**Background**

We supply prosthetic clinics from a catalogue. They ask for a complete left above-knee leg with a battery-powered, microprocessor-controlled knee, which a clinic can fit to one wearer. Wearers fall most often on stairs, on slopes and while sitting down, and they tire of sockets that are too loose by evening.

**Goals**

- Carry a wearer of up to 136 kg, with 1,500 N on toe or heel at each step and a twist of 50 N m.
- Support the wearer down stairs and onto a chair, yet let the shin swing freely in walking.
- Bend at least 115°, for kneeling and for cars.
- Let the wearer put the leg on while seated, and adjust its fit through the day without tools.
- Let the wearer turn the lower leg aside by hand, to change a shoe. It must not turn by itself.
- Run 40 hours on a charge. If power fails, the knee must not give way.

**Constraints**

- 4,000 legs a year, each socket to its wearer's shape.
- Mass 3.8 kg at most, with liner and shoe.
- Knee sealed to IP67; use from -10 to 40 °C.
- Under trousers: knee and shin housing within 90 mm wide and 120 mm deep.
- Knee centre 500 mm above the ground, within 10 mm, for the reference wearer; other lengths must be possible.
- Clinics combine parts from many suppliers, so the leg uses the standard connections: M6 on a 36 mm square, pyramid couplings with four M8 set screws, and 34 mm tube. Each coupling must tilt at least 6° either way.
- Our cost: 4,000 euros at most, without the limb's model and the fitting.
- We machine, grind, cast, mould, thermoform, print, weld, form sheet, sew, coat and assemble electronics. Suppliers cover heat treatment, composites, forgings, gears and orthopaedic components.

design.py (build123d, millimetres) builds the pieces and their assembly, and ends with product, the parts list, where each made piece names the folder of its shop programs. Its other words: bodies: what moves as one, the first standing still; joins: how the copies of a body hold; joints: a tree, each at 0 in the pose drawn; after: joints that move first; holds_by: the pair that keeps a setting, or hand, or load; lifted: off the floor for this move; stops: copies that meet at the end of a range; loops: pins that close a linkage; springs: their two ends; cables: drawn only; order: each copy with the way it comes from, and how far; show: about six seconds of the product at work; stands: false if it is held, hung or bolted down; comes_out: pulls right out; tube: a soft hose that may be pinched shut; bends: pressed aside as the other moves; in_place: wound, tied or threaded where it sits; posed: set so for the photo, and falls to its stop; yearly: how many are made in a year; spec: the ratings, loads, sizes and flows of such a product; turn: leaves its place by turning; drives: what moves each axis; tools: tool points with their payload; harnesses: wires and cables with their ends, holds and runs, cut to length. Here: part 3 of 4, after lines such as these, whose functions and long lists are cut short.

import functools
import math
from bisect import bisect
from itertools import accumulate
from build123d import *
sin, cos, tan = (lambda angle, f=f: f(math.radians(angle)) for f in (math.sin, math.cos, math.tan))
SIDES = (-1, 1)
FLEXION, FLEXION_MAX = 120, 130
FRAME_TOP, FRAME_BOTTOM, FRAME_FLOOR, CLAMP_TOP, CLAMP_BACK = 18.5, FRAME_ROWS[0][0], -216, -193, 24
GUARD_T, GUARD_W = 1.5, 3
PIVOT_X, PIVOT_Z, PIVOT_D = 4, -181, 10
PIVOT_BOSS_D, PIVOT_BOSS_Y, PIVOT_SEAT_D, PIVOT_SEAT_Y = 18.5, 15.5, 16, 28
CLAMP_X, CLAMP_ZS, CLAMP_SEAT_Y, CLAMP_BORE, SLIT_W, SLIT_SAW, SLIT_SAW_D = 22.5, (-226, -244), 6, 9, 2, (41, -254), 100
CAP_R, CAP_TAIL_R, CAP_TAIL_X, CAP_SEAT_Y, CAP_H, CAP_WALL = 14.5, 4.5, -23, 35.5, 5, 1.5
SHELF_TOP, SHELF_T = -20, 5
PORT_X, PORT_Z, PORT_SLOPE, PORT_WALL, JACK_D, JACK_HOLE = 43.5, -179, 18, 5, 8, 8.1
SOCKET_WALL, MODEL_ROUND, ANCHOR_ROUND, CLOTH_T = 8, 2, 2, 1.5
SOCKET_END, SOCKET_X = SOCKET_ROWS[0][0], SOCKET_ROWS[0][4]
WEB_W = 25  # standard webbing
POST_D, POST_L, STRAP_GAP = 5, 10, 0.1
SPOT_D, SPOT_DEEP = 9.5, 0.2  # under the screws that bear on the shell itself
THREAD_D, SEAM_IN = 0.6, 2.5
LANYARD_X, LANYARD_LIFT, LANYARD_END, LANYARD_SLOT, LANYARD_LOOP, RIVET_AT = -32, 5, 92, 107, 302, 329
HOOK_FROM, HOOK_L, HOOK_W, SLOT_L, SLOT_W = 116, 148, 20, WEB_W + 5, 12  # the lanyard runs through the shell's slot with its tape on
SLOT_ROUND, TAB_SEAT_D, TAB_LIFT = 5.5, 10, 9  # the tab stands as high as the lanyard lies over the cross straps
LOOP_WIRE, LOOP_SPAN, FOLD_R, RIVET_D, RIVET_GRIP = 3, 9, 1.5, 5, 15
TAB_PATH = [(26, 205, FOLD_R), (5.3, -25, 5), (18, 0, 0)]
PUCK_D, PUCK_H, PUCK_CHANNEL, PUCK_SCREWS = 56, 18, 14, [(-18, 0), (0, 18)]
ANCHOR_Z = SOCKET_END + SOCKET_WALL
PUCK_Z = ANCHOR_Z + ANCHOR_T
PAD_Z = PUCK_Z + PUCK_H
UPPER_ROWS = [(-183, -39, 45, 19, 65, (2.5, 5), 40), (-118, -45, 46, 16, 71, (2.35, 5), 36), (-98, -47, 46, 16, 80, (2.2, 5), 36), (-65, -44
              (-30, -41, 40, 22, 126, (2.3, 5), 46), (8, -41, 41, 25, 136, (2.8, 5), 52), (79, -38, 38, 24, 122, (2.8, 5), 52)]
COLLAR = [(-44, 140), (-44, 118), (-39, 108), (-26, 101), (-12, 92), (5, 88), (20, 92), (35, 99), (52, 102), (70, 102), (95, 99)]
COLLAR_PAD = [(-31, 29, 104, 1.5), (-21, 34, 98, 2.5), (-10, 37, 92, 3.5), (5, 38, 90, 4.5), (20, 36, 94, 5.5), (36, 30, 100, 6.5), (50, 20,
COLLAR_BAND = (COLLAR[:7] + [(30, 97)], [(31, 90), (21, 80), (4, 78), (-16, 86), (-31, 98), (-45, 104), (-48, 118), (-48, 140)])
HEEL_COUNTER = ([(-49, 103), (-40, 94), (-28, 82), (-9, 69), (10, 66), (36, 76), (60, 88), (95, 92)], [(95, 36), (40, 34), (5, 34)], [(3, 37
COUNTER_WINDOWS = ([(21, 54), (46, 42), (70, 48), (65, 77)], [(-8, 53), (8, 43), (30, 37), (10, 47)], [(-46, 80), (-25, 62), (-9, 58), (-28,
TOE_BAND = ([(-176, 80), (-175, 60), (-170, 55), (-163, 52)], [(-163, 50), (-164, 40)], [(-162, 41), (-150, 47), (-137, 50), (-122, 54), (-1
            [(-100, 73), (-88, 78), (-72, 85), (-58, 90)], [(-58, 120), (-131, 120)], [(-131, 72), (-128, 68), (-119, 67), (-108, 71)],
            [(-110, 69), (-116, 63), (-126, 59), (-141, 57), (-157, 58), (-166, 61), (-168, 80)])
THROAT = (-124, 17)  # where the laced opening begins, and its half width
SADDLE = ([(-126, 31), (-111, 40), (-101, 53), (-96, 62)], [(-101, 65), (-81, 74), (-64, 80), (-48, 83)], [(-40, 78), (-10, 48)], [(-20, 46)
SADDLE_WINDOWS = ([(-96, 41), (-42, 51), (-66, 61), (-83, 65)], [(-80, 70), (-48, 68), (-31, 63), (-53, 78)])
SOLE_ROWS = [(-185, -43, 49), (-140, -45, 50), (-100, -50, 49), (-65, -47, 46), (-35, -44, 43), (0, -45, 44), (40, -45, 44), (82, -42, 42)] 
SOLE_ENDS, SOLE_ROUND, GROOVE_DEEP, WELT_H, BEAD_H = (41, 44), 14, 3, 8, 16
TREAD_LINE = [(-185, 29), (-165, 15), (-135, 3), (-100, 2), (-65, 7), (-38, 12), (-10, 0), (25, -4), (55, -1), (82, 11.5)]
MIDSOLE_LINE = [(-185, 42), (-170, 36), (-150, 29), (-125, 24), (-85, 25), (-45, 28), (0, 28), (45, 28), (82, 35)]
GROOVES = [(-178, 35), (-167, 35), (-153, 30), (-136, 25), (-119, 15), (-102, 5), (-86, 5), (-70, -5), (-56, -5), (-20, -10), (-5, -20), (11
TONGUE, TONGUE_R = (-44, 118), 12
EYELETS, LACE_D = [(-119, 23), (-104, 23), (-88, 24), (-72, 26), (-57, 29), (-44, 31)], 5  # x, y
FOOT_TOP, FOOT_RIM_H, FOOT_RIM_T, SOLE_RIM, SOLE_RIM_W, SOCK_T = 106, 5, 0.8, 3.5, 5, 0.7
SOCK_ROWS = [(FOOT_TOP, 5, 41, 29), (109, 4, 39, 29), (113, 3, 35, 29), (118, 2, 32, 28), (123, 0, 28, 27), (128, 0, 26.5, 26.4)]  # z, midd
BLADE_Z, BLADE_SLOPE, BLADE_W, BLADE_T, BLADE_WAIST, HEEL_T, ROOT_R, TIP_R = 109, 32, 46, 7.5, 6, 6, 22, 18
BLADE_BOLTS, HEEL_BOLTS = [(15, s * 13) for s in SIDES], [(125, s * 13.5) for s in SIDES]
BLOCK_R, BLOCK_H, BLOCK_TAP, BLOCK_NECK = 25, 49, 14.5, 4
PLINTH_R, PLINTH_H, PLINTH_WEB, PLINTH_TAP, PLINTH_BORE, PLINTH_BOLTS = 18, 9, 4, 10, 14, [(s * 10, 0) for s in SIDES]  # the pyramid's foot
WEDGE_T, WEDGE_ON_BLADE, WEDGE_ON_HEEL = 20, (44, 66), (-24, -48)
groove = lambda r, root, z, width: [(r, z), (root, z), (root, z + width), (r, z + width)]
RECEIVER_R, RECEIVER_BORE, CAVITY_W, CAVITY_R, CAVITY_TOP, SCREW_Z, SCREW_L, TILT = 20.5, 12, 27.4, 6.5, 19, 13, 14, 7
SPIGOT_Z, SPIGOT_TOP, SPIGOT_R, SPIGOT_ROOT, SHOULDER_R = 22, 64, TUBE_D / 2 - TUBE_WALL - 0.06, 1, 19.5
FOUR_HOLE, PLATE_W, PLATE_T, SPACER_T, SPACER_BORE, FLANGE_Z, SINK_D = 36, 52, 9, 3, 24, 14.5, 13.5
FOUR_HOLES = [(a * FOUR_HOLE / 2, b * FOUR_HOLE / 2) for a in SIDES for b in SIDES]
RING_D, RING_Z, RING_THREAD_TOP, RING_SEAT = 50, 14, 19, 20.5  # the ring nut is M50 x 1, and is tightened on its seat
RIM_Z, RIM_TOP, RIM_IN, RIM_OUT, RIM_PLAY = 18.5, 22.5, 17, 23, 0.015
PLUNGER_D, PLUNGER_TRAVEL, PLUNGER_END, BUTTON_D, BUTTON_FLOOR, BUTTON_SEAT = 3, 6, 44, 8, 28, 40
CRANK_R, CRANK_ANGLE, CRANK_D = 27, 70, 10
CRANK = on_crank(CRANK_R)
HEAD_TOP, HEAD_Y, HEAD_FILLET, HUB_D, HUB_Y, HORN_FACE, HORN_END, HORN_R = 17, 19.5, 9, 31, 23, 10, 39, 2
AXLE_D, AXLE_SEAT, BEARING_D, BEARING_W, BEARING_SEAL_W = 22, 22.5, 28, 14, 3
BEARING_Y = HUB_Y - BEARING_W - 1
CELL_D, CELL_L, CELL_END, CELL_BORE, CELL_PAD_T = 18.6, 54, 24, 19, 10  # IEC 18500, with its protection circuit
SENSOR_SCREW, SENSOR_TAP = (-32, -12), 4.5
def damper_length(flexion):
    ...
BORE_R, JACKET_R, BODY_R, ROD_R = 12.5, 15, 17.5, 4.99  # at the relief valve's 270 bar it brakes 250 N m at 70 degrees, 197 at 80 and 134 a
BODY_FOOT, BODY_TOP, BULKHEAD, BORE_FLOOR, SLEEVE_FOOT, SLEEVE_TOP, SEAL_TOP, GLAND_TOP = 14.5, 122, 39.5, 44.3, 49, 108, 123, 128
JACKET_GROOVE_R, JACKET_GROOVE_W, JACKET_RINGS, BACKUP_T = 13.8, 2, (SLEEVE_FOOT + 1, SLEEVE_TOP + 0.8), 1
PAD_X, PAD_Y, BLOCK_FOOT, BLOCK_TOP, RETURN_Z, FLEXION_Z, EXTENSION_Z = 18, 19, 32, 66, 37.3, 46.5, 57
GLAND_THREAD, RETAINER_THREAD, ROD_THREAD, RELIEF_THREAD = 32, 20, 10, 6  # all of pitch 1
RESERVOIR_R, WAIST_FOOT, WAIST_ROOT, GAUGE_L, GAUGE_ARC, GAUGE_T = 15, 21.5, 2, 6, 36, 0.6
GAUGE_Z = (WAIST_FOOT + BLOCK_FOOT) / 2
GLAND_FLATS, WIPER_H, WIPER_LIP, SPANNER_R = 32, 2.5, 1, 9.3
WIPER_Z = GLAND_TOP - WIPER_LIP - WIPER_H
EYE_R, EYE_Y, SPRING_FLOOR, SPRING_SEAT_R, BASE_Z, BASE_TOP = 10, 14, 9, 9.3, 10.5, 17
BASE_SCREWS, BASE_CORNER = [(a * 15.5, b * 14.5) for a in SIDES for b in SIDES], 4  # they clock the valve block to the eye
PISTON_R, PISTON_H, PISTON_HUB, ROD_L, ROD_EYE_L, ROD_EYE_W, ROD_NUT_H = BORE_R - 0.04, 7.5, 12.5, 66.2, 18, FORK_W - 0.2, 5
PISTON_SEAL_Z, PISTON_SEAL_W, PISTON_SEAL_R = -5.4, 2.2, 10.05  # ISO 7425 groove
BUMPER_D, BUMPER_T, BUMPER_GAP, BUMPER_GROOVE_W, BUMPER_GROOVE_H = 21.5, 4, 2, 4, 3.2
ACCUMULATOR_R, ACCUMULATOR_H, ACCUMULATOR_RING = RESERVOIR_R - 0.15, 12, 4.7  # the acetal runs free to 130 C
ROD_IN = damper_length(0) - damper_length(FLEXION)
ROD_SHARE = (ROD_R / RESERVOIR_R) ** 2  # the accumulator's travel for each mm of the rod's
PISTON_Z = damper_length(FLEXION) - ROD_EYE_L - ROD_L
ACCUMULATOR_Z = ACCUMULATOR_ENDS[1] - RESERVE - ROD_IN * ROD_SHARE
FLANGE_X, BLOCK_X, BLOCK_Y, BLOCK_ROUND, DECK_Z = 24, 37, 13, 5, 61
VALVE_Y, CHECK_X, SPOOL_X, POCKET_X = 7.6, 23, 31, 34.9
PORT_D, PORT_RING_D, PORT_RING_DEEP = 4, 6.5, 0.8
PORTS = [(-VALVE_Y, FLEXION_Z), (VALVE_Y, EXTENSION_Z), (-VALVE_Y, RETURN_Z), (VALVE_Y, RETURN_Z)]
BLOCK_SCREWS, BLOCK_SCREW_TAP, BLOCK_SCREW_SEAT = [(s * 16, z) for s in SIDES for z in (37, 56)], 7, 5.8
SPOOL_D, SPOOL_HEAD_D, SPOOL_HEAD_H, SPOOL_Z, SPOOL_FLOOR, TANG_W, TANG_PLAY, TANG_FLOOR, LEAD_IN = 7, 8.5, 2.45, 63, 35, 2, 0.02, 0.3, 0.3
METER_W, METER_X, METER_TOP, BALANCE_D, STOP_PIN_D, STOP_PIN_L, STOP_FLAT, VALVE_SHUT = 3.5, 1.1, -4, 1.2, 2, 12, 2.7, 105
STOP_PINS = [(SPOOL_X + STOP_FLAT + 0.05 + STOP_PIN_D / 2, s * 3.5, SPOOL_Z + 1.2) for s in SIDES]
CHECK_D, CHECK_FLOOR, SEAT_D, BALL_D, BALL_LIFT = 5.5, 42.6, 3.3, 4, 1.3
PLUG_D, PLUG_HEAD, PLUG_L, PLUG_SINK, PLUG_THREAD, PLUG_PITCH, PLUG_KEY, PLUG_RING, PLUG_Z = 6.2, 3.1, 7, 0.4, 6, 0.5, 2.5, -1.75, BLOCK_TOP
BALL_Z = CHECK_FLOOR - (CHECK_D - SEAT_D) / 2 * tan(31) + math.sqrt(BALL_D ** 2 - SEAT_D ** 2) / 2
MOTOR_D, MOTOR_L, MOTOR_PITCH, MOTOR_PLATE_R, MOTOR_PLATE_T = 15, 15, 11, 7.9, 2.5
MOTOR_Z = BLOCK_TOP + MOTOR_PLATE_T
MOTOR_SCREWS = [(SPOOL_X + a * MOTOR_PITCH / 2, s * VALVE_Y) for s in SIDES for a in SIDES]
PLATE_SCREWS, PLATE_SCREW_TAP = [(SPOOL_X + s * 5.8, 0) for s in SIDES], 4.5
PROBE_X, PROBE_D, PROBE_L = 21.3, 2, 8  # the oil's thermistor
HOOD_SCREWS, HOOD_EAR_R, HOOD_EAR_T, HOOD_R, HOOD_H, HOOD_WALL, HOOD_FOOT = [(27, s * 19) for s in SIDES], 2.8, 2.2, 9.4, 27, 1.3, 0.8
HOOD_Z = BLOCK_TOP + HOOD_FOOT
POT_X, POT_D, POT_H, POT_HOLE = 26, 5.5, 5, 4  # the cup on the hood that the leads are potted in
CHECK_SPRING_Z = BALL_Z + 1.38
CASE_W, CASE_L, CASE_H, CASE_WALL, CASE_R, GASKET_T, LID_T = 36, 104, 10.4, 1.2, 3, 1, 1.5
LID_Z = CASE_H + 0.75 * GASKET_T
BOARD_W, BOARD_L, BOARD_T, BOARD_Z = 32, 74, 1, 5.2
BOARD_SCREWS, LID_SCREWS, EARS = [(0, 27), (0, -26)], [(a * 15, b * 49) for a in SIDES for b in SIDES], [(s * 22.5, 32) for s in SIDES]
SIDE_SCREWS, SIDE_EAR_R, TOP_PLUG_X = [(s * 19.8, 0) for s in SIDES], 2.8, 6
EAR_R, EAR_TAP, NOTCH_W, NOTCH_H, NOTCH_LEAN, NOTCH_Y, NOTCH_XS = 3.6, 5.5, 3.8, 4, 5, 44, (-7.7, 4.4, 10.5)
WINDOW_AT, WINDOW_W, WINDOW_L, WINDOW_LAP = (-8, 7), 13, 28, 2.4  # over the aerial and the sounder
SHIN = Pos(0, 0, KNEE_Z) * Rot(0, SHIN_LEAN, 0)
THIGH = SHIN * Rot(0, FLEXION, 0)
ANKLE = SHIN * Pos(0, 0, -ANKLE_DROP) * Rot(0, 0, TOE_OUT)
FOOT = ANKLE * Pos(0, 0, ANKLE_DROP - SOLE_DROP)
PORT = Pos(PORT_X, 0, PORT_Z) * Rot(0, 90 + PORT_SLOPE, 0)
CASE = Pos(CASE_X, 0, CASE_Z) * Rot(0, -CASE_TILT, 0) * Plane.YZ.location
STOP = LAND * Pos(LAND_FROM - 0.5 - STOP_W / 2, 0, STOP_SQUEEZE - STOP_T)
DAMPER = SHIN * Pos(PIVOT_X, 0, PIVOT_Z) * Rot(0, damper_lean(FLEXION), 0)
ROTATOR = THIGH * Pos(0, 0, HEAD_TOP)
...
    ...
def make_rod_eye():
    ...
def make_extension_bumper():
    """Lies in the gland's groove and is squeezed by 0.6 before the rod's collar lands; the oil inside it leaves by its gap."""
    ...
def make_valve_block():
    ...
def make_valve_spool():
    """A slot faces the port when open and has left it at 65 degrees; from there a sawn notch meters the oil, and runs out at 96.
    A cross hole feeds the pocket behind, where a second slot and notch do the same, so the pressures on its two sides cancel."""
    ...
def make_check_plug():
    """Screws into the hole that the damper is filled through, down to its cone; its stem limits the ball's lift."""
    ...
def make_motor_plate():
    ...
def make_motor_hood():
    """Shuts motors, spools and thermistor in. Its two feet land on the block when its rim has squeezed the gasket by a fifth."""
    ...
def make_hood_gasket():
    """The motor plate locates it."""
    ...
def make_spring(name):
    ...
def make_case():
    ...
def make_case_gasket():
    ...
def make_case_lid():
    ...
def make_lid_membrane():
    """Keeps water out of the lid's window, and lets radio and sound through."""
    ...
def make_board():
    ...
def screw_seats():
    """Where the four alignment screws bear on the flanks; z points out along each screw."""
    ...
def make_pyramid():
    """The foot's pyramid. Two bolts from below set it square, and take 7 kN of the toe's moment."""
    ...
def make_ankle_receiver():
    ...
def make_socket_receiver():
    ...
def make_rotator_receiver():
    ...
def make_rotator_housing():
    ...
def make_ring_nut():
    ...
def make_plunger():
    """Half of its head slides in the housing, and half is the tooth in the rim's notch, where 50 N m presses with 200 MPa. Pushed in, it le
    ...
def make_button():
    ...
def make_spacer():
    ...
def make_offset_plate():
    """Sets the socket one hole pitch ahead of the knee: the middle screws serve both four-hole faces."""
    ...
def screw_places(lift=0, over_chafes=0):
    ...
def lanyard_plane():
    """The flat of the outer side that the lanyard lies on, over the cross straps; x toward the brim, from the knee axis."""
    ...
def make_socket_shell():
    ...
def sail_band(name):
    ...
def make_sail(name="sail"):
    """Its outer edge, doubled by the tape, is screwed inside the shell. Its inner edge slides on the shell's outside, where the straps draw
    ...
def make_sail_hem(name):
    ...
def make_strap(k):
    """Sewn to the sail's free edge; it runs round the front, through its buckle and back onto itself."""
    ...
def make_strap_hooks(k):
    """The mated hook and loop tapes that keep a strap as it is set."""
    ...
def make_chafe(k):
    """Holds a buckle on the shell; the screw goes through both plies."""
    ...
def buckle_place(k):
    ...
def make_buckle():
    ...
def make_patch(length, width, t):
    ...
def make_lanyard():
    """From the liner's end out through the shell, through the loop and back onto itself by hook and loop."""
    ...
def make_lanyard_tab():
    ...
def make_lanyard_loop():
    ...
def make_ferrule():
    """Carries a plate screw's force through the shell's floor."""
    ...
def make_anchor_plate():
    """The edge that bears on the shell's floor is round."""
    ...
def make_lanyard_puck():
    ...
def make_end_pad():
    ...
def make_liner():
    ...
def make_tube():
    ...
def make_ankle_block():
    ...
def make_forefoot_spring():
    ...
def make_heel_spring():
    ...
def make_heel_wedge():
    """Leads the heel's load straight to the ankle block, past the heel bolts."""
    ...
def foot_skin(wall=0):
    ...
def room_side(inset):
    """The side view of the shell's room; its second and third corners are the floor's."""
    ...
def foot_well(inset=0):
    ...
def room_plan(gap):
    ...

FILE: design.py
def foot_room(inset=0):
    """What the leaves in their sock take: a well under the ankle, a tunnel that ends in the toe's pocket, and a slot under the heel's lip."""
    with BuildPart() as room:
        extrude(room_plan(SOCK_T + 0.05 - inset), amount=FOOT_TOP)
        extrude(Face(Wire.make_polygon(room_side(inset))), amount=BLADE_W, both=True, mode=Mode.INTERSECT)
        add(foot_well(inset))
    return room.part


@functools.cache
def foot_outside():
    with BuildPart() as outside:
        add(foot_skin(-FOOT_RIM_T))
        split(bisect_by=Plane.XY.offset(FOOT_TOP - FOOT_RIM_H))
        add(foot_skin())
        split(bisect_by=Plane.XY.offset(FOOT_TOP), keep=Keep.BOTTOM)
    return outside.part


def under_seam():
    """All that lies below the sole's seam, which runs just above the floor of the shell's room."""
    toe, front, back, heel = (corner + Vector(0, 0, SOLE_RIM) for corner in room_side(0)[:4])
    toe, heel = toe + (toe - front), heel + (heel - back) * 2
    return extrude(Face(Wire.make_polygon([toe, front, back, heel, (heel.X, 0, 0), (toe.X, 0, 0)])), amount=70, both=True, mode=Mode.PRIVATE)


def sole_rebate():
    return extrude(room_plan(SOCK_T + SOLE_RIM_W), amount=FOOT_TOP, mode=Mode.PRIVATE) & under_seam()


def make_foot_shell():
    """Self-skinning polyurethane foam. The toe goes into its pocket, and the heel snaps under its lip."""
    with BuildPart() as shell:
        add(foot_outside())
        add([sole_rebate(), foot_room()], mode=Mode.SUBTRACT)
    return shell.part


def make_foot_sole():
    with BuildPart() as sole:
        add(foot_skin())
        add(sole_rebate(), mode=Mode.INTERSECT)
        add(foot_room(), mode=Mode.SUBTRACT)
    return sole.part


def sock_body(inset):
    with BuildPart() as body:
        for z, x, long, wide in SOCK_ROWS:
            with BuildSketch(Plane.XY.offset(max(z, FOOT_TOP + inset))):
                with Locations((x, 0)):
                    Ellipse(long - 2 * inset, wide - 2 * inset)
        loft()
        add(foot_room(inset))
    return body.part


def make_sock():
    """It lines the foot shell; its cuff stands up round the ankle."""
    with BuildPart() as sock:
        add(sock_body(0))
        add(sock_body(SOCK_T), mode=Mode.SUBTRACT)
    return sock.part


@functools.cache
def shoe_last(wall=0):
    return sculpted(UPPER_ROWS, wall, domes=(41, 40), count=30)


def sole_layer(bottom, top, fullness, inset=0):
    """A layer of the sole between two heights that go by x. Its sides bulge, and toe and heel are round from above and from the side."""
    toe, heel = SOLE_ROWS[0][0] + inset, SOLE_ROWS[-1][0] - inset
    closing = lambda x, front, back: math.sqrt(1 - max(1 - (x - toe) / front, 1 - (heel - x) / back, 0) ** 2)
    sections = []
    for angle in range(3, 180, 6):
        x = (toe + heel) / 2 - (heel - toe) / 2 * cos(angle)
        (y0, y1), z0, z1 = blend(SOLE_ROWS, x), bottom(x) + inset, top(x) - inset / 3
        y, z, wide, high = (y0 + y1) / 2, (z0 + z1) / 2, ((y1 - y0) / 2 - inset) * closing(x, *SOLE_ENDS), (z1 - z0) / 2 * closing(x, SOLE_ROUND, SOLE_ROUND)
        sections.append(outline(x, y - wide, y + wide, z - high, z + high, *fullness, z))
    return Solid.make_loft(sections)


def sole_seam(x):
    return blend(MIDSOLE_LINE, x)[0]


@functools.cache
def midsole_body():
    return sole_layer(lambda x: sole_seam(x) + WELT_H - BEAD_H, lambda x: sole_seam(x) + WELT_H, (5, 4))


def make_shoe_outsole():
    """Flex grooves part the lugs, and run up the sides."""
    tread = lambda x: blend(TREAD_LINE, x)[0]
    with BuildPart() as sole:
        add(sole_layer(tread, sole_seam, (6, 5)))
        with BuildSketch(Plane.XZ):
            with Locations(*[Pos(x, tread(x) + 8) * Rot(0, 0, -lean) for x, lean in GROOVES]):
                Polygon((-3, -12), (3, -12), (0.6, 1), (0.6, 28), (-0.6, 28), (-0.6, 1), align=None)
        extrude(amount=70, both=True, mode=Mode.SUBTRACT)
        add(sole_layer(tread, sole_seam, (6, 5), GROOVE_DEEP))
        add(midsole_body(), mode=Mode.SUBTRACT)
        add(shoe_last(), mode=Mode.SUBTRACT)
    return sole.part


def make_shoe_midsole():
    with BuildPart() as sole:
        add(midsole_body())
        add(shoe_last(), mode=Mode.SUBTRACT)
    return sole.part


def make_shoe_upper():
    with BuildPart() as upper:
        add(shoe_last())
        add(shoe_last(3), mode=Mode.SUBTRACT)
        extrude(side_face(COLLAR, (95, 160), (COLLAR[0][0], 160)), amount=70, both=True, mode=Mode.SUBTRACT)
        add(collar_roll(), mode=Mode.SUBTRACT)
    return upper.part


def overlay_face(curves):
    edges = [Edge.make_spline([Vector(x, 0, z) for x, z in curve]) for curve in curves]
    return Face(Wire([*edges, *(Edge.make_line(a @ 1, b @ 0) for a, b in zip(edges, edges[1:] + edges[:1]))]))


def make_shoe_overlay(curves, windows=(), butts=None):
    """A panel welded on the upper; butts: the panel that it ends against."""
    with BuildPart() as overlay:
        with BuildSketch(Plane.XZ):
            add(Plane.XZ.to_local_coords(overlay_face(curves)))
            if butts:
                add(Plane.XZ.to_local_coords(overlay_face(butts)), mode=Mode.SUBTRACT)
            for window in windows:
                opening = Face(Wire.make_polygon(window))
                add(opening.fillet_2d(opening.area / opening.outer_wire().length / 3, opening.vertices()), mode=Mode.SUBTRACT)
        extrude(amount=70, both=True)
        if curves is TOE_BAND:
            with BuildSketch():
                SlotCenterPoint((0, 0), (sum(THROAT), 0), 2 * THROAT[1])
            extrude(amount=140, mode=Mode.SUBTRACT)
        add(shoe_last(-1), mode=Mode.INTERSECT)
        add(shoe_last(), mode=Mode.SUBTRACT)
        add(collar_roll() if curves is COLLAR_BAND else midsole_body(), mode=Mode.SUBTRACT)
    return overlay.part


@functools.cache
def collar_roll():
    stations = [*((x, -y, z, r) for x, y, z, r in COLLAR_PAD), *COLLAR_PAD[-2::-1]]
    table = [(k, *station) for k, station in enumerate(stations)]
    at = lambda k: Vector(blend(table, k)[:3])
    rings = []
    for k in (n / 2 for n in range(2 * len(stations) - 1)):
        along = at(k + 0.3) - at(k - 0.3)
        rings.append(Wire.make_circle(blend(table, k)[3], Plane(at(k), x_dir=Vector(0, 0, 1).cross(along), z_dir=along)))
    return Solid.make_loft(rings)


def make_shoe_padding():
    """The roll round the collar, which swells into the heel's tab."""
    with BuildPart() as padding:
        add(collar_roll())
        add(foot_outside(), mode=Mode.SUBTRACT)
    return padding.part


def make_shoe_tongue():
    with BuildPart() as tongue:
        add(shoe_last())
        extrude(side_face(COLLAR, (95, 160), (COLLAR[0][0], 160)) & Plane.XZ * Pos(TONGUE) * Face(Wire.make_circle(TONGUE_R)), amount=70, both=True, mode=Mode.INTERSECT)
        add(shoe_last(3), mode=Mode.SUBTRACT)
    return tongue.part


# ---------------------------------------------------------------- bought parts
def make_washer(bore, outside, thick):
    with BuildPart() as washer:
        Cylinder(outside / 2, thick, align=ON_FLOOR)
        Hole(bore / 2)
    return washer.part


def screw(d, length, head, key):
    """A socket screw: its shank, then the head's profile up to its top face."""
    top = head[-1][1]
    with BuildPart() as piece:
        revolve(half_section([(0, -length), (d / 2, -length, min(0.12 * d, 0.6)), *head, (0, top)]), Axis.Z)
        with BuildSketch(Plane.XY.offset(top)):
            RegularPolygon(key / 2, 6, major_radius=False)
        extrude(amount=-0.6 * key, mode=Mode.SUBTRACT)
    return piece.part


def make_cap_screw(d, length):
    across, key = {2: (3.8, 1.5), 2.5: (4.5, 2), 3: (5.5, 2.5), 4: (7, 3), 5: (8.5, 4), 8: (13, 6)}[d]
    return screw(d, length, [(d / 2, 0), (across / 2, 0), (across / 2, d, 0.1 * d)], key)


def make_button_screw(d, length):
    across, key = {3: (5.7, 2), 6: (10.5, 4), 8: (14, 5)}[d]
    return screw(d, length, [(d / 2, 0), (across / 2, 0), (across / 2, 0.08 * d), (0.62 * key, 0.55 * d, 0, 0.6 * across)], key)


def make_sunk_screw(d, length):
    return screw(d, length, [(d / 2, -0.62 * d), (1.12 * d, 0)], {2: 1.3, 3: 2, 4: 2.5, 5: 3, 6: 4}[d])


def make_set_screw(d, length):
    return screw(d, length, [(d / 2, 0)], d / 2)


def make_tapping_screw(length):
    with BuildPart() as piece:
        revolve(half_section([(0, -length), (0.2, -length), (1.1, 1.76 - length), (1.1, 0), (2.1, 0), (2.1, 1.06), (1.4, 1.83), (0, 1.83)]), Axis.Z)
        with Locations(*[Pos(0, 0, 1.83) * Rot(0, 0, a) for a in (0, 90)]):
            Box(2, 0.5, 1.8, mode=Mode.SUBTRACT)
    return piece.part


def make_insert():
    return turned([(1, -3), (1.5, -3), (1.5, 0), (1, 0)])


def make_binding_screw():
    return screw(4, 8, [(2, 0), (4.5, 0), (4.5, 0.5), (1.8, 1.6, 0, 8)], 2.5)


def make_binding_post():
    return turned([(2, -1), (5, -1, 0.4), (5, 0), (POST_D / 2, 0), (POST_D / 2, POST_L), (2, POST_L)])


def make_rivet():
    r, head, high = RIVET_D / 2, 0.875 * RIVET_D, 0.6 * RIVET_D
    ball = (head ** 2 + high ** 2) / (2 * high)
    return turned([(0, -RIVET_GRIP - high), (head, -RIVET_GRIP, 0, ball), (r, -RIVET_GRIP), (r, 0), (head, 0), (0, high, 0, ball)])


def make_lock_nut():
    with BuildPart() as nut:
        with BuildSketch():
            RegularPolygon(5, 6, major_radius=False)
        extrude(amount=5.2)
        with Locations((0, 0, 5.2)):
            Cone(4.7, 4, 1.8, align=ON_FLOOR)
        Hole(6 / 2)
    return nut.part


def make_rod_nut():
    with BuildPart() as nut:
        with BuildSketch():
            RegularPolygon(8, 6, major_radius=False)
        extrude(amount=ROD_NUT_H)
        revolve(half_section([(ROD_THREAD / 2, 0), (9.3, 0, 1), (9.3, ROD_NUT_H, 1), (ROD_THREAD / 2, ROD_NUT_H)]), Axis.Z, mode=Mode.INTERSECT)
    return nut.part


def make_dowel(d, length):
    return turned([(0, 0), (d / 2, 0, 0.1 * d), (d / 2, length, 0.1 * d), (0, length)])


def make_ball():
    with BuildPart() as ball:
        Sphere(BALL_D / 2)
    return ball.part


def make_o_ring(bore, cord):
    with BuildPart() as ring:
        Torus((bore + cord) / 2, cord / 2)
    return ring.part


def make_backup_ring():
    """Closes the gap behind the gland's O-ring. It is scarf-cut, and opens over the gland's land."""
    with BuildPart() as ring:
        add(make_washer(2 * JACKET_GROOVE_R, 2 * JACKET_R, BACKUP_T))
        with Locations(Pos(JACKET_R, 0, BACKUP_T / 2) * Rot(22, 0, 0)):
            Box(6, 0.5, 4, mode=Mode.SUBTRACT)
    return ring.part


def make_bush(bore, length):
    return turned([(bore / 2, 0, 0.2), (bore / 2 + 1, 0, 0.4), (bore / 2 + 1, length, 0.4), (bore / 2, length, 0.2)])


def make_flanged_bush():
    return turned([(5, -8), (6, -8, 0.4), (6, 0), (9, 0), (9, 1), (5, 1, 0.5)])


def make_rod_seal():
    return turned([(5.2, 0), (8.8, 0), (8.8, 2), (9.3, 4.1), (8.5, 5), (7.8, 5), (7, 2.8), (6.2, 5), (5.5, 5), (4.7, 4.1), (5.2, 2)])


def make_piston_seal():
    """A PTFE ring on the rubber ring that presses it out."""
    r, w = PISTON_SEAL_R, PISTON_SEAL_W
    return turned([(r - 0.25, 0.25, 0.5), (r + 1.45, 0.25), (r + 1.45, 0.05), (BORE_R + 0.03, 0.05, 0.2), (BORE_R + 0.03, w - 0.05, 0.2), (r + 1.45, w - 0.05), (r + 1.45, w - 0.25), (r - 0.25, w - 0.25, 0.5)])


def make_relief_valve():
    """Opens from the lower chamber to the accumulator."""
    with BuildPart() as valve:
        with BuildSketch():
            RegularPolygon(5, 6, major_radius=False)
        extrude(amount=9)
        Cylinder(RELIEF_THREAD / 2, BORE_FLOOR - BULKHEAD - 0.3, align=HANGING)
        with Locations((0, 0, 9), (0, 0, BULKHEAD - BORE_FLOOR)):
            Hole(2.5 / 2, 3)
    return valve.part


def make_disc(d, thick):
    with BuildPart() as disc:
        Cylinder(d / 2, thick, align=ON_FLOOR)
    return disc.part


def make_wiper():
    return turned([(5.4, 0), (7.05, 0, 0.3), (7.05, WIPER_H), (6, WIPER_H), (6, WIPER_H + WIPER_LIP), (5.3, 4.5), (4.7, 4.5)])


def make_needle_cup():
    lip, r = AXLE_D / 2 + 0.4, BEARING_D / 2 + 0.02  # a drawn cup is oversize until it is pressed in
    return turned([(lip, 0), (r, 0, 0.5), (r, BEARING_W, 0.5), (lip, BEARING_W), (lip, BEARING_W - 1), (r - 1, BEARING_W - 1), (r - 1, 1), (lip, 1)])


def make_needles():
    middle, room = AXLE_D / 2 + 1, BEARING_W - BEARING_SEAL_W
    with BuildPart() as needles:
        with Locations((0, 0, room / 2)):
            Cylinder(middle + 0.5, room - 2.2)  # the cage
            Hole(middle - 0.4)
            with PolarLocations(middle, 24):
                Cylinder(0.99, room - 3.4)
    return needles.part


def make_bearing_seal():
    r, lip, z = BEARING_D / 2 - 0.95, AXLE_D / 2 - 0.25, BEARING_W - 1
    return turned([(r - 0.8, z - BEARING_SEAL_W), (r, z - BEARING_SEAL_W), (r, z), (r - 1, z), (r - 1.2, z - 0.8), (lip, z - 0.2), (lip, z - 0.8), (r - 0.8, z - 2)])


def make_valve_motor():
    with BuildPart() as motor:
        revolve(half_section([(1.53, -1), (2.48, -1), (2.48, 0), (MOTOR_D / 2, 0), *groove(MOTOR_D / 2, MOTOR_D / 2 - 0.2, 7, 0.4), (MOTOR_D / 2, MOTOR_L, 0.5), (0, MOTOR_L), (0, 3), (1.53, 3)]), Axis.Z)
        with GridLocations(MOTOR_PITCH, 0, 2, 1):
            Hole(2 / 2, 3.2)
    return motor.part


def make_motor_shaft():
    tip = SPOOL_Z + TANG_FLOOR + 0.2 - MOTOR_Z
    with BuildPart() as shaft:
        revolve(half_section([(0, tip), (1.5, tip, 0.2), (1.5, 2.95), (0, 2.95)]), Axis.Z)
        with Locations(*[(0, s * (TANG_W / 2 + 1), tip) for s in SIDES]):
            Box(4, 2, 2.6, align=ON_FLOOR, mode=Mode.SUBTRACT)
    return shaft.part


def make_cell():
    with BuildPart() as cell:
        Cylinder(CELL_D / 2, CELL_L, align=HANGING)
        chamfer(cell.edges().filter_by(GeomType.CIRCLE), 0.5)
        Box(3, 4.2, 2.6, align=HANGING, mode=Mode.SUBTRACT)  # its socket
    return cell.part


def make_angle_sensor():
    """A potted Hall sensor whose finger stands 1 mm off the magnet ring."""
    with BuildPart() as sensor:
        extrude(Plane.XZ.offset(HEAD_Y + 0.8) * hull([(-33, SHELF_TOP + 3, 3), (-29, SHELF_TOP + 2, 2), (-19.3, -8.5, 2.5), (-33, -13, 3)]), amount=3.2)
        with BuildSketch(Plane.XY.offset(SHELF_TOP)):
            with Locations((SENSOR_SCREW[0], SENSOR_SCREW[1] - 3.5)):
                Rectangle(8, 16)
            with Locations(SENSOR_SCREW):
                Circle(3.2 / 2, mode=Mode.SUBTRACT)
        extrude(amount=2.5)
    return sensor.part


def make_strain_gauge():
    """Bonded round the side of the cylinder's waist, where a push and a pull read with opposite signs."""
    with BuildPart() as gauge:
        revolve(Rot(0, 0, 90 - GAUGE_ARC / 2) * half_section(groove(BODY_R, BODY_R + GAUGE_T, -GAUGE_L / 2, GAUGE_L)), Axis.Z, GAUGE_ARC)
    return gauge.part


def make_charge_socket():
    """Put through the frame's wall from inside, on its lead."""
    back = -PORT_WALL - 3.3
    with BuildPart() as jack:
        revolve(half_section([(0, back), (5.5, back, 0.5), (5.5, -PORT_WALL), (JACK_D / 2, -PORT_WALL), (JACK_D / 2, 1.5), (1.95, 1.5), (1.95, -7.5), (0.65, -7.5), (0.65, 0.5), (0, 0.5)]), Axis.Z)
        with Locations(*[(0, s * 1.5, back + 0.3) for s in SIDES]):  # its leads' sleeves
            Box(1.6, 0.3, 2, align=HANGING)
    return jack.part


def make_charge_nut():
    with BuildPart() as nut:
        revolve(half_section([(JACK_D / 2, 0), (5, 0), (5, 1.5, 0.3), (JACK_D / 2, 1.5)]), Axis.Z)
        with Locations((0, 0, 1.5)):
            Box(12, 1, 1, mode=Mode.SUBTRACT)
    return nut.part


# ---------------------------------------------------------------- places
ACROSS, RADIAL = Rot(-90, 0, 0), ROTATOR * Pos(0, 0, RIM_TOP) * FORWARD
CUP, LANYARD, BOX = THIGH * Pos(SOCKET_X, 0, 0), THIGH * lanyard_plane().location, SHIN * CASE
ROD_AT, EYE_AT = DAMPER * Pos(0, 0, PISTON_Z), DAMPER * Pos(0, 0, damper_length(FLEXION))
ALIGNMENT = [base * seat * Pos(0, 0, SCREW_L) for base in (SOCKET_BASE, ROTATOR, ANKLE) for seat in screw_seats()]
SAIL_FIXINGS = [THIGH * place for place in screw_places(-SPOT_DEEP, SPOT_DEEP + 2 * (CLOTH_T + STRAP_GAP))]


if __name__ == "__main__":
    copies = lambda piece, places: [place * piece for place in places]
    outer_saddle, inner_saddle = make_shoe_overlay(SADDLE, SADDLE_WINDOWS, HEEL_COUNTER).solids().sort_by(Axis.Y)
    valves = lambda x, z: [DAMPER * Pos(x, s * VALVE_Y, z) for s in SIDES]

    assembly = Compound(children=[
        THIGH * make_socket_shell(),  # Socket shell-1
        THIGH * make_sail(),  # Sail-1
        THIGH * make_sail("tape"),  # Sail tape-1
        THIGH * make_sail_hem("cuff"),  # Sail cuff-1
        THIGH * make_sail_hem("binding"),  # Sail binding-1
        THIGH * make_strap(0),  # Lower strap-1
        THIGH * make_strap(1),  # Middle strap-1
        THIGH * make_strap(2),  # Upper strap-1
        THIGH * make_strap_hooks(0),  # Lower hook tape-1
        THIGH * make_strap_hooks(1),  # Middle hook tape-1
        THIGH * make_strap_hooks(2),  # Upper hook tape-1
        THIGH * make_chafe(0),  # Lower chafe-1
        THIGH * make_chafe(1),  # Middle chafe-1
        THIGH * make_chafe(2),  # Upper chafe-1
        *copies(make_buckle(), [THIGH * buckle_place(k) for k in range(3)]),  # Buckle
        *copies(make_binding_post(), [THIGH * place for place in screw_places(-SOCKET_WALL - 2 * CLOTH_T)]),  # Binding post
        *copies(make_binding_screw(), SAIL_FIXINGS),  # Binding screw
        LANYARD * Pos(LANYARD_END, 0, CLOTH_T + 2 * FOLD_R) * make_lanyard(),  # Lanyard-1
        LANYARD * Pos(LANYARD_END, 0, 2 * (CLOTH_T + FOLD_R)) * make_patch(WEB_W, WEB_W, CLOTH_T),  # Lanyard patch-1
        LANYARD * Pos(HOOK_FROM, 0, CLOTH_T) * make_patch(HOOK_L, HOOK_W, 2 * FOLD_R),  # Lanyard hook tape-1
        LANYARD * Pos(LANYARD_LOOP + LOOP_SPAN / 2, 0, CLOTH_T + FOLD_R) * make_lanyard_loop(),  # Lanyard loop-1
        LANYARD * Pos(LANYARD_LOOP + LOOP_SPAN + TAB_PATH[0][0], 0, 0) * Rot(0, 0, 180) * make_lanyard_tab(),  # Lanyard tab-1
        LANYARD * Pos(RIVET_AT, 0, -TAB_LIFT) * make_washer(RIVET_D + 0.2, TAB_SEAT_D, TAB_LIFT),  # Tab spacer-1
        LANYARD * Pos(RIVET_AT, 0, 2 * CLOTH_T) * make_rivet(),  # Rivet-1
        *copies(make_ferrule(), [CUP * Pos(x, y, SOCKET_END) for x, y in FOUR_HOLES]),  # Ferrule
        CUP * Pos(0, 0, ANCHOR_Z) * make_anchor_plate(),  # Anchor plate-1
        CUP * Pos(0, 0, PUCK_Z) * make_lanyard_puck(),  # Lanyard puck-1
        *copies(make_sunk_screw(4, 25), [CUP * Pos(x, y, PAD_Z) for x, y in PUCK_SCREWS]),  # Puck screw
        CUP * Pos(0, 0, PAD_Z) * make_end_pad(),  # End pad-1
        THIGH * make_liner(),  # Liner-1
        THIGH * Pos(0, 0, SOCKET_END - PLATE_T) * make_offset_plate(),  # Offset plate-1
        SOCKET_BASE * Pos(0, 0, CAVITY_TOP) * make_spacer(),  # Spacer-1
        SOCKET_BASE * make_socket_receiver(),  # Socket receiver-1
        *copies(make_sunk_screw(6, 25), [CUP * Pos(x, y, SOCKET_END - PLATE_T) * FLIP for x, y in FOUR_HOLES[:2]]),  # Front plate screw
        *copies(make_sunk_screw(6, 35), [SOCKET_BASE * Pos(x, y, FLANGE_Z) * FLIP for x, y in FOUR_HOLES[:2]]),  # Middle plate screw
        *copies(make_sunk_screw(6, 16), [SOCKET_BASE * Pos(x, y, FLANGE_Z) * FLIP for x, y in FOUR_HOLES[2:]]),  # Rear plate screw
        *copies(make_set_screw(8, SCREW_L), ALIGNMENT),  # Alignment screw
        ROTATOR * make_rotator_housing(),  # Rotator housing-1
        ROTATOR * make_rotator_receiver(),  # Rotator receiver-1
        ROTATOR * make_ring_nut(),  # Ring nut-1
        RADIAL * make_plunger(),  # Plunger-1
        RADIAL * make_button(),  # Button-1
        RADIAL * Pos(0, 0, BUTTON_FLOOR) * make_spring("button"),  # Button spring-1
        THIGH * make_knee_head(),  # Knee head-1
        THIGH * FORWARD * make_head_shield(),  # Head shield-1
        *copies(make_needle_cup(), [THIGH * outward(0, s * BEARING_Y, 0) for s in SIDES]),  # Needle cup
        *copies(make_needles(), [THIGH * outward(0, s * BEARING_Y, 0) for s in SIDES]),  # Needles
        *copies(make_bearing_seal(), [THIGH * outward(0, s * BEARING_Y, 0) for s in SIDES]),  # Bearing seal
        *copies(make_thrust_washer(), [THIGH * outward(0, s * HUB_Y, 0) for s in SIDES]),  # Thrust washer
        THIGH * outward(0, -HEAD_Y, 0) * make_washer(HUB_D + 0.1, 35, 3),  # Magnet ring-1
        THIGH * Pos(CRANK[0], 0, CRANK[1]) * ACROSS * make_crank_pin(),  # Crank pin-1
        SHIN * make_frame(),  # Frame-1
        SHIN * ACROSS * make_axle(),  # Axle-1
        SHIN * outward(0, CELL_END, 0) * make_cell(),  # Battery-1
        SHIN * outward(0, CAP_WALL - CAP_H - CAP_SEAT_Y, 0) * FLIP * make_cell_pad(),  # Cell pad-1
        *copies(make_pivot_cap(), [SHIN * outward(0, s * CAP_SEAT_Y, 0) for s in SIDES]),  # Pivot cap
        SHIN * Pos(0, 0, FRAME_TOP) * make_head_cover(),  # Head cover-1
        *copies(make_edge_guard(), [SHIN * guard_plane().location * side for side in (Location(), Pos(0, 0, GUARD_T) * FLIP)]),  # Edge guard
        SHIN * STOP * make_flexion_stop(),  # Flexion stop-1
        SHIN * make_angle_sensor(),  # Angle sensor-1
        SHIN * Pos(*SENSOR_SCREW, SHELF_TOP + 2.5) * make_button_screw(3, 6),  # Sensor screw-1
        SHIN * PORT * make_charge_socket(),  # Charge socket-1
        SHIN * PORT * make_charge_nut(),  # Charge nut-1
        SHIN * PORT * make_port_flap(),  # Port flap-1
        *copies(make_cap_screw(5, 16), [SHIN * outward(CLAMP_X, -CLAMP_SEAT_Y, z) for z in CLAMP_ZS]),  # Clamp screw
        DAMPER * ACROSS * make_pivot_pin(),  # Pivot pin-1
        *copies(make_pivot_washer(), [DAMPER * outward(0, s * PIVOT_SEAT_Y, 0) for s in SIDES]),  # Pivot washer
        *copies(make_sunk_screw(5, 12), [DAMPER * outward(0, s * (PIVOT_SEAT_Y + 3.6), 0) for s in SIDES]),  # Pivot screw
        BOX * make_case(),  # Case-1
        BOX * Pos(0, 0, BOARD_Z) * make_board(),  # Control board-1
        *copies(make_insert(), [BOX * Pos(x, y, BOARD_Z) for x, y in BOARD_SCREWS]),  # Board insert
        *copies(make_cap_screw(2, 4), [BOX * Pos(x, y, BOARD_Z + BOARD_T) for x, y in BOARD_SCREWS]),  # Board screw
        BOX * Pos(0, 0, LID_Z - GASKET_T) * make_case_gasket(),  # Case gasket-1
        BOX * Pos(0, 0, LID_Z) * make_case_lid(),  # Case lid-1
        BOX * Pos(*WINDOW_AT, LID_Z + LID_T) * make_lid_membrane(),  # Lid membrane-1
        *copies(make_tapping_screw(8), [BOX * Pos(x, y, LID_Z + LID_T) for x, y in LID_SCREWS + SIDE_SCREWS]),  # Lid screw
        *copies(make_button_screw(3, 6), [BOX * Pos(x, y, LID_Z + LID_T) for x, y in EARS]),  # Case screw
        DAMPER * make_cylinder(),  # Cylinder-1
        DAMPER * Pos(0, 0, BORE_FLOOR) * make_relief_valve(),  # Relief valve-1
        DAMPER * make_sleeve(),  # Sleeve-1
        DAMPER * make_gland(),  # Gland-1
        *copies(make_o_ring(27, 1.5), [DAMPER * Pos(0, 0, z + JACKET_GROOVE_W / 2) for z in JACKET_RINGS]),  # Jacket O-ring
        DAMPER * Pos(0, 0, JACKET_RINGS[1] + JACKET_GROOVE_W) * make_backup_ring(),  # Back-up ring-1
        DAMPER * Pos(0, 0, SLEEVE_TOP + 1) * make_bush(10, 8),  # Guide bush-1
        DAMPER * Pos(0, 0, SEAL_TOP) * FLIP * make_rod_seal(),  # Rod seal-1
        DAMPER * make_seal_retainer(),  # Seal retainer-1
        DAMPER * Pos(0, 0, WIPER_Z) * make_wiper(),  # Wiper-1
        ROD_AT * make_piston(),  # Piston-1
        ROD_AT * make_piston_rod(),  # Piston rod-1
        DAMPER * Pos(0, 0, SLEEVE_TOP + BUMPER_GROOVE_H) * FLIP * make_extension_bumper(),  # Extension bumper-1
        ROD_AT * Pos(0, 0, PISTON_SEAL_Z) * make_piston_seal(),  # Piston seal-1
        DAMPER * Pos(0, 0, ACCUMULATOR_Z + ACCUMULATOR_RING) * make_o_ring(26, 2),  # Piston O-ring-1
        EYE_AT * make_rod_eye(),  # Rod eye-1
        ROD_AT * Pos(0, 0, ROD_L - ROD_NUT_H) * make_rod_nut(),  # Rod nut-1
        EYE_AT * Pos(0, -7.5, 0) * ACROSS * make_bush(CRANK_D, 15),  # Eye bush-1
        DAMPER * Pos(0, 0, BORE_FLOOR) * make_spring("extension"),  # Extension spring-1
        DAMPER * Pos(0, 0, ACCUMULATOR_Z) * make_accumulator_piston(),  # Accumulator piston-1
        DAMPER * Pos(0, 0, SPRING_FLOOR) * make_spring("accumulator"),  # Accumulator spring-1
        DAMPER * make_damper_base(),  # Damper base-1
        *copies(make_cap_screw(4, 12), [DAMPER * Pos(x, y, BASE_Z) * FLIP for x, y in BASE_SCREWS]),  # Base screw
        DAMPER * Pos(0, 0, SPRING_FLOOR) * make_disc(8, 0.3),  # Vent membrane-1
        *copies(make_flanged_bush(), [DAMPER * outward(0, s * EYE_Y, 0) for s in SIDES]),  # Pivot bush

        DAMPER * Pos(0, 0, GAUGE_Z) * make_strain_gauge(),  # Strain gauge-1
        DAMPER * make_valve_block(),  # Valve block-1
        *copies(make_o_ring(4.5, 1), [DAMPER * Pos(PAD_X + PORT_RING_DEEP / 2, y, z) * Rot(0, 90, 0) for y, z in PORTS]),  # Port O-ring
        *copies(make_cap_screw(3, 12), [DAMPER * Pos(FLANGE_X, y, z) * Rot(0, 90, 0) for y, z in BLOCK_SCREWS]),  # Block screw
        *copies(make_ball(), valves(CHECK_X, BALL_Z)),  # Check ball
        *copies(make_spring("check"), valves(CHECK_X, CHECK_SPRING_Z)),  # Check spring
        *copies(make_check_plug(), valves(CHECK_X, PLUG_Z)),  # Check plug
        *copies(make_o_ring(4.5, 1), valves(CHECK_X, PLUG_Z + PLUG_RING)),  # Plug O-ring
        *copies(make_valve_spool(), valves(SPOOL_X, SPOOL_Z)),  # Valve spool
        *copies(make_o_ring(5, 1), valves(SPOOL_X, SPOOL_Z - 2.35)),  # Spool O-ring
        *copies(make_washer(3.2, 7, 0.5), valves(SPOOL_X, SPOOL_Z + SPOOL_HEAD_H)),  # Spool washer
        *copies(make_dowel(STOP_PIN_D, STOP_PIN_L), [DAMPER * outward(*pin) for pin in STOP_PINS]),  # Stop pin
        DAMPER * Pos(PROBE_X, 0, BLOCK_TOP - PROBE_L) * make_disc(PROBE_D, PROBE_L),  # Oil thermistor-1
        *copies(make_cap_screw(2, 6), [DAMPER * Pos(x, y, MOTOR_Z) for x, y in PLATE_SCREWS]),  # Motor plate screw
        DAMPER * Pos(0, 0, BLOCK_TOP) * make_motor_plate(),  # Motor plate-1
        *copies(make_valve_motor(), valves(SPOOL_X, MOTOR_Z)),  # Valve motor
        *copies(make_motor_shaft(), valves(SPOOL_X, MOTOR_Z)),  # Motor shaft
        *copies(make_sunk_screw(2, 5), [DAMPER * Pos(x, y, BLOCK_TOP + 0.06) * FLIP for x, y in MOTOR_SCREWS]),  # Motor screw
        DAMPER * Pos(0, 0, BLOCK_TOP) * make_hood_gasket(),  # Hood gasket-1
        DAMPER * Pos(0, 0, HOOD_Z) * make_motor_hood(),  # Motor hood-1
        *copies(make_cap_screw(2.5, 8), [DAMPER * Pos(x, y, HOOD_Z + HOOD_EAR_T) for x, y in HOOD_SCREWS]),  # Hood screw
        ANKLE * Pos(0, 0, SPIGOT_Z) * make_tube(),  # Tube-1
        ANKLE * make_ankle_receiver(),  # Ankle receiver-1
        ANKLE * make_pyramid(),  # Pyramid-1
        *copies(make_cap_screw(8, 12), [ANKLE * Pos(x, y, -PLINTH_H - PLINTH_WEB) * FLIP for x, y in PLINTH_BOLTS]),  # Pyramid bolt
        ANKLE * make_ankle_block(),  # Ankle block-1
        BLADE * make_forefoot_spring(),  # Forefoot spring-1
        *copies(make_button_screw(8, 20), [BLADE * Pos(x, y) * FLIP for x, y in BLADE_BOLTS]),  # Ankle bolt
        HEEL * make_heel_spring(),  # Heel spring-1
        *copies(make_heel_wedge(), [BLADE * Pos(0, y, 0) * Rot(90, 0, 0) for y in (-1, WEDGE_T + 1)]),  # Heel wedge
        *copies(make_washer(6.4, 12, 1.6), [BLADE * Pos(x, y, BLADE_WAIST) for x, y in HEEL_BOLTS]),  # Heel washer
        *copies(make_button_screw(6, 25), [BLADE * Pos(x, y, BLADE_WAIST + 1.6) for x, y in HEEL_BOLTS]),  # Heel bolt
        *copies(make_lock_nut(), [BLADE * Pos(x, y, -HEEL_T) * FLIP for x, y in HEEL_BOLTS]),  # Heel nut
        FOOT * make_foot_shell(),  # Foot shell-1
        FOOT * make_foot_sole(),  # Foot sole-1
        FOOT * make_sock(),  # Sock-1
        FOOT * Pos(0, 0, SOCK_ROWS[-1][0] - 1) * make_o_ring(2 * BLOCK_R + 2.5, 4),  # Sock band-1
        FOOT * make_shoe_upper(),  # Shoe upper-1
        FOOT * make_shoe_overlay(HEEL_COUNTER, COUNTER_WINDOWS),  # Shoe counter-1
        FOOT * make_shoe_overlay(TOE_BAND, butts=HEEL_COUNTER),  # Shoe toe band-1
        FOOT * make_shoe_overlay(COLLAR_BAND),  # Shoe collar-1
        FOOT * outer_saddle,  # Shoe outer saddle-1
        FOOT * inner_saddle,  # Shoe inner saddle-1
        FOOT * make_shoe_padding(),  # Shoe padding-1
        FOOT * make_shoe_tongue(),  # Shoe tongue-1
        FOOT * make_shoe_midsole(),  # Shoe midsole-1
        FOOT * make_shoe_outsole(),  # Shoe outsole-1
    ])


# ---------------------------------------------------------------- product
def spot(place, x=0, y=0, z=0):
    return [round(v, 3) for v in (place * Pos(x, y, z)).position]


def way(place, x=0, y=0, z=1):
    return [round(v, 6) for v in ((place * Pos(x, y, z)).position - place.position).normalized()]


def each(name, count, first=1):
    return [f"{name}-{k}" for k in range(first, first + count)]


def every(count, *names):
    return [copy for name in names for copy in each(name, count)]


def levels(kind):
    return [f"{level} {kind}-1" for level in LEVELS]


def made(folder, material, finish, **more):
    return {"folder": folder, "material": material, "finish": finish, **more}


def bought(name, material, finish, grams, **more):
    return {"bought": name, "material": material, "finish": finish, "grams": grams, **more}


def thread(male, d, start, end, pitch=1, x=0, y=0):
    return {"male": male, "d": d, "pitch": pitch, "from": [x, y, start], "to": [x, y, end]}


def put(names, place=None, travel=30):
    """A step of the order: the copies come down the z of that place."""
    return {"put": [names] if isinstance(names, str) else names, **({"from": way(place), "travel": travel} if place else {})}


def put_each(name, places, travel=30, first=1):
    return [put(f"{name}-{k}", place, travel) for k, place in enumerate(places, first)]


def aside(name, steps, place, travel):
    return [{"group": name, "steps": steps}, put("@" + name, place, travel)]


def pairs(names, others, how):
    return [[name, others if isinstance(others, str) else others[k], how] for k, name in enumerate(names)]


ALLOY, SOFT_ALLOY, BRONZE = "aluminium 7075-T6", "aluminium 6061-T6", "phosphor bronze"
STAINLESS, TITANIUM, LAMINATE = "stainless steel 420", "titanium Ti-6Al-4V", "unidirectional glass fibre epoxy laminate"
CHAMPAGNE, TAUPE, WEBBING, TAN, TURQUOISE = "#b9ad96 paint", "#554c48 plastic", "#1b1b1d fabric", "#8a683c fabric", "#1a9fb5 rubber"
LINED = "mild steel strip with sintered bronze and PTFE lining"
BEARING, SHOE = "sealed drawn cup needle bearing HK2214-RS, 22 x 28 x 14", "running shoe, left, size 40"
MOTOR = "flat DC gear motor 15 mm, 3 V 0.5 W, 150 rpm, 0.015 N m, with Hall encoder and leads"
SPRING_FOOT = "energy-storing prosthetic foot with pyramid adapter, left, size 25, for 136 kg"
LEVELS = ("Lower", "Middle", "Upper")
FOOT_PARTS = [*every(1, "Ankle block", "Pyramid", "Forefoot spring", "Heel spring"), *every(2, "Pyramid bolt", "Ankle bolt", "Heel wedge", "Heel washer", "Heel bolt", "Heel nut")]
SHOE_PARTS = [f"Shoe {name}-1" for name in ("upper", "counter", "toe band", "collar", "padding", "outer saddle", "inner saddle", "tongue", "midsole", "outsole")]
SIDEWAYS = [SHIN * outward(0, s, 0) for s in SIDES]
BELOW, BEHIND = DAMPER * FLIP, DAMPER * Rot(0, 90, 0)
KNEE_AXIS, STRAIGHT = [0, 1, 0], -FLEXION
COUPLINGS = [("socket", SOCKET_BASE, "rotator", "socket", "Rotator housing-1"), ("knee", ROTATOR, "head", "receiver", "Knee head-1"), ("ankle", ANKLE, "tube", "foot", "Pyramid-1")]
BACKED_OFF, UNSCREWED, ALIGNED_AT = 1440, 4200, -105
STEP_LOAD, OIL_BAR = 1500, 270  # a step of the heaviest wearer; the relief valve's setting
PIGTAIL = 14  # from a plug on the board to the case's wall
STROKE = [math.hypot(PIVOT_X, PIVOT_Z) - CRANK_R - damper_length(FLEXION), ROD_IN]


def gait(flexion, flexion_valve, extension_valve, seconds):
    """A moment of the stride; a valve is open at 0, and carries the wearer from 80 on."""
    oil = round((damper_length(flexion) - damper_length(FLEXION)) * ROD_SHARE, 2)
    return {"move": {"knee": flexion - FLEXION, "flexion valve": flexion_valve, "extension valve": extension_valve, "accumulator": oil}, "seconds": seconds}


def lace(*points):
    """A length of shoelace through (x, y, height over the upper)."""
    def over(x, y, lift):
        y0, y1, top, n, mid = blend([(r[0], r[1], r[2], r[4], r[5][0], r[6]) for r in UPPER_ROWS], x)
        return spot(FOOT, x, y, mid + (top - mid) * (1 - abs((2 * y - y0 - y1) / (y1 - y0)) ** n) ** (1 / n) + lift)
    return {"d": LACE_D, "finish": TURQUOISE, "through": [["foot", over(*p)] for p in points]}


def piping(side, points):
    """A cord sewn on one side of the upper, through (x, z)."""
    on = lambda x, z: max(shoe_last(-2).find_intersection_points(Axis((x, 0, z), (0, side, 0))), key=lambda hit: side * hit[0].Y)[0]
    return {"d": 2, "finish": "#2f5560 rubber", "through": [["foot", spot(FOOT, *on(x, z))] for x, z in points]}


def sides_of(window):
    return [[(x0 + (x1 - x0) * k / 3, z0 + (z1 - z0) * k / 3) for k in range(4)] for (x0, z0), (x1, z1) in zip(window, window[1:] + window[:1])]


def seams():
    """The stitching down both edges of the lanyard and round its patch, and along the sail's cuff and binding."""
    seam = lambda finish, points: {"d": THREAD_D, "finish": finish, "through": [["socket", point] for point in points]}
    y, z, patch = WEB_W / 2 - SEAM_IN, 2 * (CLOTH_T + FOLD_R) + THREAD_D / 2, LANYARD_END + WEB_W / 2
    square = [spot(LANYARD, patch + a * y, b * y, z + CLOTH_T) for a, b in ((-1, -1), (1, -1), (1, 1), (-1, 1))]
    edges = [[spot(LANYARD, x, s * y, z) for x in (LANYARD_END + WEB_W + THREAD_D, LANYARD_LOOP - SEAM_IN)] for s in SIDES]
    on_hem = lambda near, far: spot(THIGH, *(near[1] + (far - near[1]).normalized() * SEAM_IN + (near[1] - near[0]).normalized() * (THREAD_D / 2)))
    cuff = [on_hem((q, over_q), over_p) for _, q, over_q, over_p in sail_band("cuff")]
    binding = [on_hem((p, over_p), over_q) for p, _, over_q, over_p in sail_band("binding")]
    return [*(seam("#e6e4df fabric", line) for line in (*edges, *zip(square, square[1:] + square[:1]))), *(seam("#5e4426 fabric", line) for line in (cuff, binding))]


def potted(x, y, along):
    """Where a lead leaves the electronics case."""
    return {"by": "glue", "on": "Case-1", "at": spot(BOX, x, y, CASE_H - NOTCH_H / 2), "along": way(BOX, *along)}


def taped(point, along=(0, 0, 1)):
    """Where a lead that doesn't move is fixed to the frame's wall."""
    return {"by": "tape", "on": "Frame-1", "at": spot(SHIN, *point), "along": way(SHIN, *along), "after": "Case screw-1"}


def wires(start, end, leads, gauge=30):
    return [[net, f"{start}.{pin}", f"{end}.{pin}", f"AWG{gauge} PTFE {colour}", amps] for pin, (net, colour, amps) in enumerate(leads, 1)]


def inline(mate, kind, place):
    """One half of a sealed, screw-locked plug pair that lies beside the cylinder; its wires leave along the place's z."""
    return {"by": kind, "mates": f"{mate}.plug", "body": "damper", "at": spot(place), "out": way(place), "row": way(place, 1, 0, 0), "after": "Axle-1"}


def valve_leads():
    """The board's lead to the damper, and the damper's own, which is fitted and potted on the bench."""
    motor = lambda net: [(net + "_1", "orange", 0.3), (net + "_2", "brown", 0.3), (net + "_A", "yellow", 0.01), (net + "_B", "white", 0.01)]
    supply, probe = [("+3V0", "red", 0.02), ("GND", "black", 0.02)], [("OIL_T", "violet", 0.01), ("GND", "grey", 0.01)]
    at, pair, leads = functools.partial(spot, DAMPER), DAMPER * Pos(-8, -23.4, 67), [*motor("FLEX"), *motor("EXT"), *supply, *probe]
    own = lambda on, lean, *point: {"on": on, "by": "lead", "at": at(*point), "out": way(DAMPER, y=lean), "row": way(BEHIND), "pitch": 0.8}
    units = {"flexion": motor("FLEX") + supply, "extension": motor("EXT") + supply, "probe": probe}
    return [{"name": "Valve lead", "after": "Board screw-1",
             "ends": {"board": {"board": "Control board-1", "ref": "J3"}, "plug": inline("Motor lead", "M8 12", pair * FLIP)},
             "holds": {"notch": potted(NOTCH_XS[0], (CASE_WALL - CASE_L) / 2, (0, 1, 0))},
             "runs": [["board", PIGTAIL, "notch"], {"via": ["notch", 58, at(-25, -15, 19), at(-13, -22, 20), "plug"], "cover": "sleeve"}],
             "wires": wires("board", "plug", leads, 28)},
            {"name": "Motor lead", "after": "Motor plate screw-1",
             "ends": {"plug": {**inline("Valve lead", "M8 12", pair), "fitted_in_place": True}, "probe": own("Oil thermistor-1", 0, PROBE_X, 0, BLOCK_TOP),
                      **{name: own(f"Valve motor-{k}", -s, SPOOL_X + 2, s * VALVE_Y, MOTOR_Z + MOTOR_L) for k, s, name in zip((1, 2), SIDES, units)}},
             "holds": {"cup": {"by": "glue", "on": "Motor hood-1", "at": at(POT_X, 0, HOOD_Z + HOOD_H + 2), "along": way(DAMPER), "after": "Hood screw-1"},
                       "breakout": {"at": at(POT_X, 0, HOOD_Z + HOOD_H - 5), "along": way(DAMPER)}},
             "runs": [{"via": ["plug", 63, at(6, -22, 112), at(21, -10, 109), "cup"], "cover": "sleeve"}, ["cup", 7, "breakout"], *(["breakout", length, name] for length, name in zip((15, 15, 24), units))],
             "wires": [[net, f"plug.{leads.index((net, colour, amps)) + 1}", f"{name}.{pin}", f"AWG28 PTFE {colour}", amps]
                       for name, unit in units.items() for pin, (net, colour, amps) in enumerate(unit, 1)]}]


def gauge_leads():
    """The bridge has a screened cable and a plug pair of its own, on the side away from the motors' wires."""
    at, pair = functools.partial(spot, DAMPER), DAMPER * Pos(-10, 21, 67)
    cores = [[net, str(pin), str(pin), colour, 0.01] for pin, (net, colour) in enumerate((("+3V0", "red"), ("GAUGE_P", "green"), ("GND", "black"), ("GAUGE_N", "white")), 1)]
    cable = lambda start, end: [{"kind": "4x0.05 screened cable", "d": 2, "from": start, "to": end, "cores": cores}]
    return [{"name": "Bridge lead", "after": "Board screw-1",
             "ends": {"board": {"board": "Control board-1", "ref": "J5"}, "plug": inline("Gauge lead", "M5 4", pair * FLIP)},
             "holds": {"notch": potted(NOTCH_XS[1], (CASE_WALL - CASE_L) / 2, (0, 1, 0))},
             "runs": [["board", 12, "notch", 76, at(-26, 10, 19), at(-14, 20, 21), "plug"]], "cables": cable("board", "plug")},
            {"name": "Gauge lead", "after": "Strain gauge-1",
             "ends": {"plug": inline("Bridge lead", "M5 4", pair),
                      "gauge": {"on": "Strain gauge-1", "by": "lead", "at": at(0, BODY_R + GAUGE_T, GAUGE_Z), "out": way(DAMPER, 1, 1, 1), "row": way(DAMPER, 1, 0, -1), "pitch": 0.8}},
             "holds": {"side": {"by": "tape", "on": "Cylinder-1", "at": at(12, 14.2, 84), "along": way(DAMPER)}},
             "runs": [["plug", 56, at(2, 20, 109), "side", 65, at(10, 21, 55), "gauge"]], "cables": cable("plug", "gauge")}]


product = {
    "name": "Above-knee prosthesis with a microprocessor-controlled hydraulic knee",
    "yearly": 4000,
    "pieces": {
        "Socket shell": made("socket_shell", "PP", "#333336 plastic"),
        "Sail": made("sail", "fabric", TAN),
        "Sail cuff": made("sail_cuff", "fabric", TAN),
        "Sail binding": made("sail_binding", "fabric", TAN),
        "Sail tape": made("sail_tape", "fabric", TAN),
        **{f"{level} strap": made(f"{level.lower()}_strap", "fabric", WEBBING) for level in LEVELS},
        "Lanyard": made("lanyard", "fabric", WEBBING),
        "Lanyard patch": made("lanyard_patch", "fabric", WEBBING),
        "Lanyard tab": made("lanyard_tab", "acetal (POM)", "black plastic", flexible=True),
        "Ferrule": made("ferrule", ALLOY, "aluminium"),
        "Anchor plate": made("anchor_plate", ALLOY, "aluminium"),
        "Lanyard puck": made("lanyard_puck", "acetal (POM)", "black plastic"),
        "End pad": made("end_pad", "foam", "#4a4a4a foam"),
        "Offset plate": made("offset_plate", ALLOY, "aluminium"),
        "Spacer": made("spacer", SOFT_ALLOY, "#c2a53c anodised aluminium"),
        "Socket receiver": made("socket_receiver", TITANIUM, "dark grey"),
        "Rotator housing": made("rotator_housing", TITANIUM, "dark grey", threads=[thread(False, RING_D, RING_Z, RING_THREAD_TOP)]),
        "Rotator receiver": made("rotator_receiver", TITANIUM, "dark grey"),  # its flange, and its wall in the nut's bore, have a dry film against galling; the notch stays bare
        "Ring nut": made("ring_nut", BRONZE, "bronze", threads=[thread(True, RING_D, RING_Z, RING_SEAT)]),
        "Plunger": made("plunger", STAINLESS, "stainless steel"),
